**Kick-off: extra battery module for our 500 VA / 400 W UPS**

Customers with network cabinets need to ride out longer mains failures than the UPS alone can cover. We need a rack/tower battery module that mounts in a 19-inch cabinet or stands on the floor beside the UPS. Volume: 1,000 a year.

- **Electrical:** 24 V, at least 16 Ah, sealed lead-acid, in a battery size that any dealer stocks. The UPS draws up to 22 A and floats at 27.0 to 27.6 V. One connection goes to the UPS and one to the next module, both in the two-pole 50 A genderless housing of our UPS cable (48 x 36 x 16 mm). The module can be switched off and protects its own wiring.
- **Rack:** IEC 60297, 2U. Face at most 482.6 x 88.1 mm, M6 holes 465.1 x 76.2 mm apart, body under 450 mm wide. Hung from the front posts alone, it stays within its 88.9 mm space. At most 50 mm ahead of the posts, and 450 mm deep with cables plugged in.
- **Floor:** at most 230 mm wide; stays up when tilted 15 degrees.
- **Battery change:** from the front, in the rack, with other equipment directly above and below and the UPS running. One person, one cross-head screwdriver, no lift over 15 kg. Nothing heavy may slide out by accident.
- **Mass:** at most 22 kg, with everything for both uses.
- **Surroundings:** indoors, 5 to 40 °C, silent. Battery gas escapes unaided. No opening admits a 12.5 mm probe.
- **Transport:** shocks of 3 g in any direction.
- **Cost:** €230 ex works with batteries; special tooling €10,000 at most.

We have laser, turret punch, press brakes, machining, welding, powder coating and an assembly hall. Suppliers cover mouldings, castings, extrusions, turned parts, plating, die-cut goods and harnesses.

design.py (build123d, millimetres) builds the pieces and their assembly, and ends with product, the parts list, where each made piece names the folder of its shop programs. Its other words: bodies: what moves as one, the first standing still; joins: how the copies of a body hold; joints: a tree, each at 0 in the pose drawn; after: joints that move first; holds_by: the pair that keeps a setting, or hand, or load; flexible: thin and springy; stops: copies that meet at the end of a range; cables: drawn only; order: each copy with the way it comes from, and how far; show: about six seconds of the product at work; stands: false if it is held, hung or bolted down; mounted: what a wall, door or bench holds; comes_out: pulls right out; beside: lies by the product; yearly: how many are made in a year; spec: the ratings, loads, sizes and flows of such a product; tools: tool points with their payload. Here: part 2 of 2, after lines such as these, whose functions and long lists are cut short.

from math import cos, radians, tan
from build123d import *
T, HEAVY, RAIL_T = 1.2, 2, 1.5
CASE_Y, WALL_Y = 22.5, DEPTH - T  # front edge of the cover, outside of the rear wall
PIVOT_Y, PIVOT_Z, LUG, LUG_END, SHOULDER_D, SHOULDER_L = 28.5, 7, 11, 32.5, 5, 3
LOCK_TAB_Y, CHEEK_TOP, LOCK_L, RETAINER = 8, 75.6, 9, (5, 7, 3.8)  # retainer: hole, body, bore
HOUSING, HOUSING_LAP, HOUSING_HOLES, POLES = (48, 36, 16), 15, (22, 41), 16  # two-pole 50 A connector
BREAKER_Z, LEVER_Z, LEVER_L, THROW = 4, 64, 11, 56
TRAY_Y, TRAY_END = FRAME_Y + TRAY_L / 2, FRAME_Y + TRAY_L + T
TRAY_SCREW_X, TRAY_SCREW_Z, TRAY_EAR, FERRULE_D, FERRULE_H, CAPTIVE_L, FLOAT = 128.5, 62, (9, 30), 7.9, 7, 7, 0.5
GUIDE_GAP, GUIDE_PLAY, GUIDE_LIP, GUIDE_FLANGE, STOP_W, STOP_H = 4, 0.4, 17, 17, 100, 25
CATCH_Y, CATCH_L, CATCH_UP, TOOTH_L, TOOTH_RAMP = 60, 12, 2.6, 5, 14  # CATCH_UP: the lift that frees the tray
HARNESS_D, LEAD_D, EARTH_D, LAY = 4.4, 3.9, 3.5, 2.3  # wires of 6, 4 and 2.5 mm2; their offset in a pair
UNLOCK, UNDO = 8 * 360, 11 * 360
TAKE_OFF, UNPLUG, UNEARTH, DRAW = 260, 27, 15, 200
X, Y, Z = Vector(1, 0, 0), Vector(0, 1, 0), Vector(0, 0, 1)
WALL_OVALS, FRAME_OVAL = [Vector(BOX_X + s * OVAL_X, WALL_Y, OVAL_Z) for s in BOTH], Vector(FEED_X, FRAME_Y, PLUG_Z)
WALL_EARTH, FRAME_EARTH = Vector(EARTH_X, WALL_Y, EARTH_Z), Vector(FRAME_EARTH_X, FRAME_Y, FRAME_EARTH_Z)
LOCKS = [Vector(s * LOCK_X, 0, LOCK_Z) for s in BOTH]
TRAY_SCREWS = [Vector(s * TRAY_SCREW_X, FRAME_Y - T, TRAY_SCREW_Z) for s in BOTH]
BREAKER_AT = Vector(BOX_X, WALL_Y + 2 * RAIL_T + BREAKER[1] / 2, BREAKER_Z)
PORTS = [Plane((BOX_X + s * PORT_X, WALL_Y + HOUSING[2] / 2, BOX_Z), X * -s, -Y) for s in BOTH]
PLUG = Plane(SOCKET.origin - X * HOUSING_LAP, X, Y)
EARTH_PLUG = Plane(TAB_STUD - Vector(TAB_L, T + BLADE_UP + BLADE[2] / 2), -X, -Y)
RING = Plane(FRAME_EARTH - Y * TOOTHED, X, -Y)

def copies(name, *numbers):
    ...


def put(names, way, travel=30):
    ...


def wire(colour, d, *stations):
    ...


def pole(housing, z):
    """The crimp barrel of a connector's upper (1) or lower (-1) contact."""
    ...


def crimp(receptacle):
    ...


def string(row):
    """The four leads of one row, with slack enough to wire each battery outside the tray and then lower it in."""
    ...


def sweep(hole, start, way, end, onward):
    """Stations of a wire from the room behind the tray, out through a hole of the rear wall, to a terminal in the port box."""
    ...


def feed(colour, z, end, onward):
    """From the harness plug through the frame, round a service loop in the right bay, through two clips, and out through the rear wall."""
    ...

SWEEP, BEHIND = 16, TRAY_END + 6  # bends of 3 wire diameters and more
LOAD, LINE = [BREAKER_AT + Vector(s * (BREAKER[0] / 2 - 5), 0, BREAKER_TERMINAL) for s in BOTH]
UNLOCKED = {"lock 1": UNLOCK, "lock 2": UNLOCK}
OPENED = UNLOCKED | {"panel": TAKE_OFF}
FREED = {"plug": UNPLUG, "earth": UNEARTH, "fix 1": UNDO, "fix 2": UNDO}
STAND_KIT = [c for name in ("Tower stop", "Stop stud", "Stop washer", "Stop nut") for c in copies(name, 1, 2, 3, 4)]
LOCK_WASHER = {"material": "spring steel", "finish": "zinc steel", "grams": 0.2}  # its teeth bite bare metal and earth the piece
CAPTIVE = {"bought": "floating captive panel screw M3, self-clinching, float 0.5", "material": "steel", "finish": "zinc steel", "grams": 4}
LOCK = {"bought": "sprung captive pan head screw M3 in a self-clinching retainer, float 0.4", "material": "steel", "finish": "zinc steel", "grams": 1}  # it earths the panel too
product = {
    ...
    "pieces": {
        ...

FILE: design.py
        "Cable clip": {"bought": "nylon P-clip 8 mm, 10 wide, M4, black", "material": "PA6", "finish": "black plastic", "grams": 0.75, "flexible": True},
        "Screw ferrule": CAPTIVE,
        "Captive screw": CAPTIVE | {"threads": [{"male": True, "d": 3, "pitch": 0.5, "from": [0, 0, -0.5], "to": [0, 0, -CAPTIVE_L]}]},
        "Lock retainer": LOCK,

        "Lock screw": LOCK | {"threads": [{"male": True, "d": 3, "pitch": 0.5, "from": [0, 0, 3.5 - LOCK_L], "to": [0, 0, -LOCK_L]}]},
        "Pivot screw": {"bought": "pan head shoulder screw M4, shoulder 5 x 3, thread lock", "material": "steel", "finish": "zinc steel", "grams": 2,
                        "threads": [{"male": True, "d": 4, "pitch": 0.7, "from": [0, 0, 0], "to": [0, 0, -6]}]},
        **{name: LOCK_WASHER | {"bought": f"toothed lock washer DIN 6798 A {bore}"}
           for name, bore in (("Cover washer", 3.2), ("Box washer", 3.2), ("Toothed washer", 4.3), ("Ear washer", 5.3))},
        **{name: {"bought": "ISO7089 M4"} for name in ("Earth washer", "Clip washer", "Stop washer")},
        **{name: {"bought": "ISO7045 M3x6"} for name in ("Cover screw", "Box screw", "Rail screw", "Lid screw")},
        "Port screw": {"bought": "ISO7045 M3x20"}, "Ear screw": {"bought": "ISO7045 M5x8"}, "Earth screw": {"bought": "ISO7045 M4x8"},
        "Ear nut": {"bought": "CLINCH M5"}, "Guide nut": {"bought": "CLINCH M3"}, "Earth nut": {"bought": "CLINCH M4"}, "Panel nut": {"bought": "CLINCH M3"},
        "Connector stud": {"bought": "STUD M3x25"}, "Earth stud": {"bought": "STUD M4x10"}, "Clip stud": {"bought": "STUD M4x12"}, "Stop stud": {"bought": "STUD M4x12"},
        "Connector nut": {"bought": "ISO10511 M3"}, **{name: {"bought": "ISO10511 M4"} for name in ("Stud nut", "Clip nut", "Stop nut")},
    },
    "bodies": {
        "case": ["Base-1"],
        "lever": ["Breaker lever-1"],
        "panel": ["Front panel-1", "Lock retainer-1", "Lock retainer-2"],
        **{f"lock screw {n}": [f"Lock screw-{n}"] for n in (1, 2)},
        "tray": ["Tray-1", "Tray lid-1", "Tray connector-1", "Wall liner-1", "Earth stud-1", "Earth tab-1", "Toothed washer-3", "Stud nut-1",
                 *[c for name in ("Screw ferrule", "Connector stud", "Connector nut", "Grommet", "Liner", "String fuse") for c in copies(name, 1, 2)],
                 *[c for name in ("Battery", "Pad", "Lid screw") for c in copies(name, 1, 2, 3, 4)], *copies("Receptacle", *range(1, 9))],
        **{f"tray screw {n}": [f"Captive screw-{n}"] for n in (1, 2)},
        "plug": ["Harness plug-1"],
        "earth lead": ["Earth receptacle-1"],
    },
    "joins": [
        *[[c, "Base-1", "weld"] for c in ("Front frame-1", "Tray guide-1", "Tray guide-2", "Tray stop-1")],  # spot welds
        *[[c, "Front frame-1", "weld"] for c in copies("Tray guide", 1, 2)],
        # Nuts, studs, retainers and ferrules are self-clinching: the sheet flows into a groove in their shanks
        *[[c, "Front frame-1", "press"] for c in copies("Ear nut", 1, 2, 3, 4) + copies("Panel nut", 1, 2) + ["Earth nut-2"]],
        *[[f"Guide nut-{n}", f"Tray guide-{n}", "press"] for n in (1, 2)],
        *[[c, "Base-1", "press"] for c in copies("Clip stud", 1, 2) + ["Earth nut-1"]],
        *[[c, "Front panel-1", "press"] for c in copies("Lock retainer", 1, 2)],
        *[[c, "Tray-1", "press"] for c in copies("Screw ferrule", 1, 2) + copies("Connector stud", 1, 2) + ["Earth stud-1"]],
        *[[f"Stop stud-{n}", f"Tower stop-{n}", "press"] for n in (1, 2, 3, 4)],
        *[[f"Oval grommet-{n}", wall, "snap"] for n, wall in enumerate(("Base-1", "Base-1", "Front frame-1"), 1)],
        *[[c, "Tray-1", "snap"] for c in copies("Grommet", 1, 2)], ["Port cap-1", "Port connector-1", "press"],
        *[[f"Receptacle-{n + 1}", f"Battery-{n // 2 + 1}", "press"] for n in range(8)],  # sprung on its tab, and pulled off by hand
        ["Liner-1", "Tray-1", "glue"], ["Wall liner-1", "Tray-1", "glue"], ["Liner-2", "Tray lid-1", "glue"],  # self-adhesive
        *[[c, "Liner-2", "glue"] for c in copies("Pad", 1, 2, 3, 4)],
        ["String fuse-1", "Battery-1", "glue"], ["String fuse-2", "Battery-3", "glue"],  # double-sided tape, renewed with the batteries
    ],
    "joints": [
        {"name": "breaker", "type": "hinge", "on": "case", "moves": "lever", "at": list(BREAKER_AT + Z * LEVER_Z), "axis": [0, 1, 0],
         "range": [0, THROW], "holds_by": ["Breaker lever-1", "Breaker-1"]},
        # The panel is drawn off and laid aside
        {"name": "panel", "type": "slide", "on": "case", "moves": "panel", "at": [0, PIVOT_Y, PIVOT_Z], "axis": [0, -1, 0], "range": [0, TAKE_OFF],
         "comes_out": True, "after": UNLOCKED},
        # At its catch the tray still lies in its guides; taken by both sides and lifted 3, it passes the catch and comes right out
        {"name": "tray", "type": "slide", "on": "case", "moves": "tray", "at": [0, TRAY_Y, T], "axis": [0, -1, 0], "range": [0, DRAW], "after": OPENED | FREED},
        # The captive screws ride with panel and tray, but their threads run in the nuts of frame and guides
        *[{"name": f"lock {n}", "type": "screw", "on": "panel", "moves": f"lock screw {n}", "at": list(p), "axis": [0, -1, 0], "pitch": 0.5,
           "range": [0, UNLOCK]} for n, p in enumerate(LOCKS, 1)],
        *[{"name": f"fix {n}", "type": "screw", "on": "tray", "moves": f"tray screw {n}", "at": list(p), "axis": [0, -1, 0], "pitch": 0.5,
           "range": [0, UNDO]} for n, p in enumerate(TRAY_SCREWS, 1)],
        # Once pulled off, plug and earth lead hang on their wires and are laid aside
        {"name": "plug", "type": "slide", "on": "case", "moves": "plug", "at": list(PLUG.origin), "axis": [1, 0, 0],
         "range": [0, UNPLUG], "comes_out": True, "after": OPENED},
        {"name": "earth", "type": "slide", "on": "case", "moves": "earth lead", "at": list(EARTH_PLUG.origin), "axis": [-1, 0, 0],
         "range": [0, UNEARTH], "comes_out": True, "after": OPENED},
    ],
    "stops": [{"joint": "panel", "at": 0, "between": ["Front panel-1", "Front frame-1"]},
              {"joint": "tray", "at": 0, "between": ["Tray-1", "Front frame-1"]},
              {"joint": "tray", "at": DRAW, "between": ["Tray lid-1", "Tray guide-1"]}],
    "cables": [
        *string(0), *string(1),
        feed("red", 1, LINE - Z * LAY, -X), feed("black", -1, pole(PORTS[1], -1) - Z * LAY, X),
        wire("red", HARNESS_D, ("case", LOAD + Z * LAY, -X), ("case", pole(PORTS[0], -1), -X)),
        wire("red", HARNESS_D, ("case", LOAD - Z * LAY, -X), ("case", (WALL_OVALS[0].X, WALL_Y - 3, LOAD.Z - LAY), -Y),
             ("case", (WALL_OVALS[0].X + SWEEP, BEHIND, LOAD.Z - LAY), X), *sweep(WALL_OVALS[1], BEHIND, X, pole(PORTS[1], 1), X)),
        wire("black", HARNESS_D, ("case", pole(PORTS[1], -1) + Z * LAY, -X), ("case", WALL_OVALS[1] - Z * LAY, -(X + 2 * Y).normalized()),
             ("case", WALL_OVALS[1] - Vector(2 * SWEEP, 13, LAY), -X), ("case", WALL_OVALS[0] + Vector(2 * SWEEP, -13, POLES / 2 + LAY), -X),
             ("case", WALL_OVALS[0] + Z * (POLES / 2 + LAY), (2 * Y - X).normalized()), ("case", pole(PORTS[0], 1), -X)),
        wire("green", EARTH_D, ("earth lead", crimp(EARTH_PLUG), -X), ("case", FRAME_EARTH + Vector(42, -14, 16), -X), ("case", RING.from_local_coords((18, 0, 2.5)), -X)),
    ],
    "order": [
        {"put": ["Base-1"]}, put(["Earth nut-1"], -Y, 5), put(copies("Clip stud", 1, 2), -Z),
        {"group": "frame", "steps": [
            {"put": ["Front frame-1"]}, put(copies("Ear nut", 1, 2), X, 5), put(copies("Ear nut", 3, 4), -X, 5), put(["Earth nut-2"], Y, 5),
            put(copies("Panel nut", 1, 2), Y, 5)]},
        *[{"group": f"guide {n}", "steps": [{"put": [f"Tray guide-{n}"]}, put([f"Guide nut-{n}"], Y, 5)]} for n in (1, 2)],

        *[put([c], Z, 100) for c in ("@guide 1", "@guide 2", "Tray stop-1", "@frame")],  # the weldment is coated next

        put(copies("Oval grommet", 1, 2), Y), put(["Oval grommet-3"], -Y), put(["Pivot screw-1"], -X), put(["Pivot screw-2"], X),
        put(["Breaker rail-1"], Y), put(copies("Rail screw", 1, 2), Y), put(["Breaker-1", "Breaker lever-1"], Y),  # it snaps on the rail
        put(copies("Port connector", 1, 2), Y), put(copies("Port screw", 1, 2, 3, 4), Y),
        *[put(copies(name, 1, 2), Z) for name in ("Cable clip", "Clip washer", "Clip nut")],
        put(["Toothed washer-1"], Y), put(["Earth washer-1"], Y), put(["Earth screw-1"], Y),
        *[put([c], -Y) for c in ("Toothed washer-2", "Ring terminal-1", "Earth screw-2")],
        put(["Cover-1"], Z, 100), put(copies("Cover washer", 1, 2, 3), Y), put(copies("Cover screw", 1, 2, 3), Y),
        put(["Port box-1"], Y), put(copies("Box washer", 1, 2, 3, 4), Y), put(copies("Box screw", 1, 2, 3, 4), Y), put(["Port cap-1"], -X),
        put(["Ear-1"], -X), put(copies("Ear washer", 1, 2), -X), put(copies("Ear screw", 1, 2), -X),
        put(["Ear-2"], X), put(copies("Ear washer", 3, 4), X), put(copies("Ear screw", 3, 4), X),
        {"group": "lid", "steps": [{"put": ["Tray lid-1"]}, put(["Liner-2"], -Z), put(copies("Pad", 1, 2, 3, 4), -Z)]},
        # Each battery is wired on the bench, and lowered in with its tabs covered
        *[{"group": f"battery {n}", "steps": [{"put": [f"Battery-{n}"]}, put(copies("Receptacle", 2 * n - 1, 2 * n), -Y, 10),
                                              *[put([f"String fuse-{(n + 1) // 2}"], -X)] * (n % 2)]} for n in (1, 2, 3, 4)],
        {"group": "tray", "steps": [
            {"put": ["Tray-1"]},
            put(copies("Connector stud", 1, 2) + ["Earth stud-1"], Y),
            put(["Screw ferrule-1", "Captive screw-1"], -Y), put(["Screw ferrule-2", "Captive screw-2"], -Y), put(copies("Grommet", 1, 2), -Y),
            put(["Tray connector-1"], -Y), put(copies("Connector nut", 1, 2), -Y),
            put(["Earth tab-1"], -Y), put(["Toothed washer-3"], -Y), put(["Stud nut-1"], -Y),
            put(["Liner-1"], Z, 80), put(["Wall liner-1"], Z, 80), *[put([f"@battery {n}"], Z, 80) for n in (2, 1, 4, 3)],
            put(["@lid"], Z), put(copies("Lid screw", 1, 2, 3, 4), Z)]},
        {"put": ["@tray"], "path": [[0, -DRAW, 0], [0, 0, CATCH_UP + GUIDE_PLAY], [0, -DRAW, 0]]},
        {"put": ["Harness plug-1"], "path": [[UNPLUG, 0, 0], [0, -50, 0]]},
        {"put": ["Earth receptacle-1"], "path": [[-UNEARTH, 0, 0], [0, -50, 0]]},
        {"group": "panel", "steps": [{"put": ["Front panel-1"]}, put(copies("Lock retainer", 1, 2), Y, 5)]},
        put(["@panel"], -Y, 50), put(copies("Lock screw", 1, 2), -Y),  # they come with the panel, sprung up in their retainers
        *[{"group": f"stop {n}", "steps": [{"put": [f"Tower stop-{n}"]}, put([f"Stop stud-{n}"], -Y)]} for n in (1, 2, 3, 4)],
        put(["@stop 2"], Z, 60), put(["@stop 1"], X, 80), put(["@stop 4"], Z, 60), put(["@stop 3"], X, 80),
        put(copies("Stop washer", 1, 2, 3, 4), Y, 10), put(copies("Stop nut", 1, 2, 3, 4), Y, 10),
    ],
    "show": [
        {"move": {"breaker": THROW}, "seconds": 0.4},
        {"move": {"breaker": 0}, "seconds": 0.4},  # it stays on during a battery swap
        {"move": UNLOCKED, "seconds": 0.7},
        {"move": {"panel": TAKE_OFF}, "seconds": 1},
        {"move": FREED, "seconds": 1},
        {"move": {"tray": DRAW}, "seconds": 1.8},
        {"move": {"tray": 0}, "seconds": 1.4},
    ],
    "stands": False, "mounted": ["Ear-1", "Ear-2"], "beside": STAND_KIT,
    # 400 W is the load on the UPS (22 A here); the cable to the UPS is left out
    "spec": {"mates": [["Ear-1", "rack 19 2U"]], "volts": 24, "watts": 400, "grams": 19700, "celsius": [5, 40],
             "swap": {"pull": [0, -1, 0], "grip": "Ear-1", "tools": True}},  # the whole module; its batteries alone come out with the tray
}
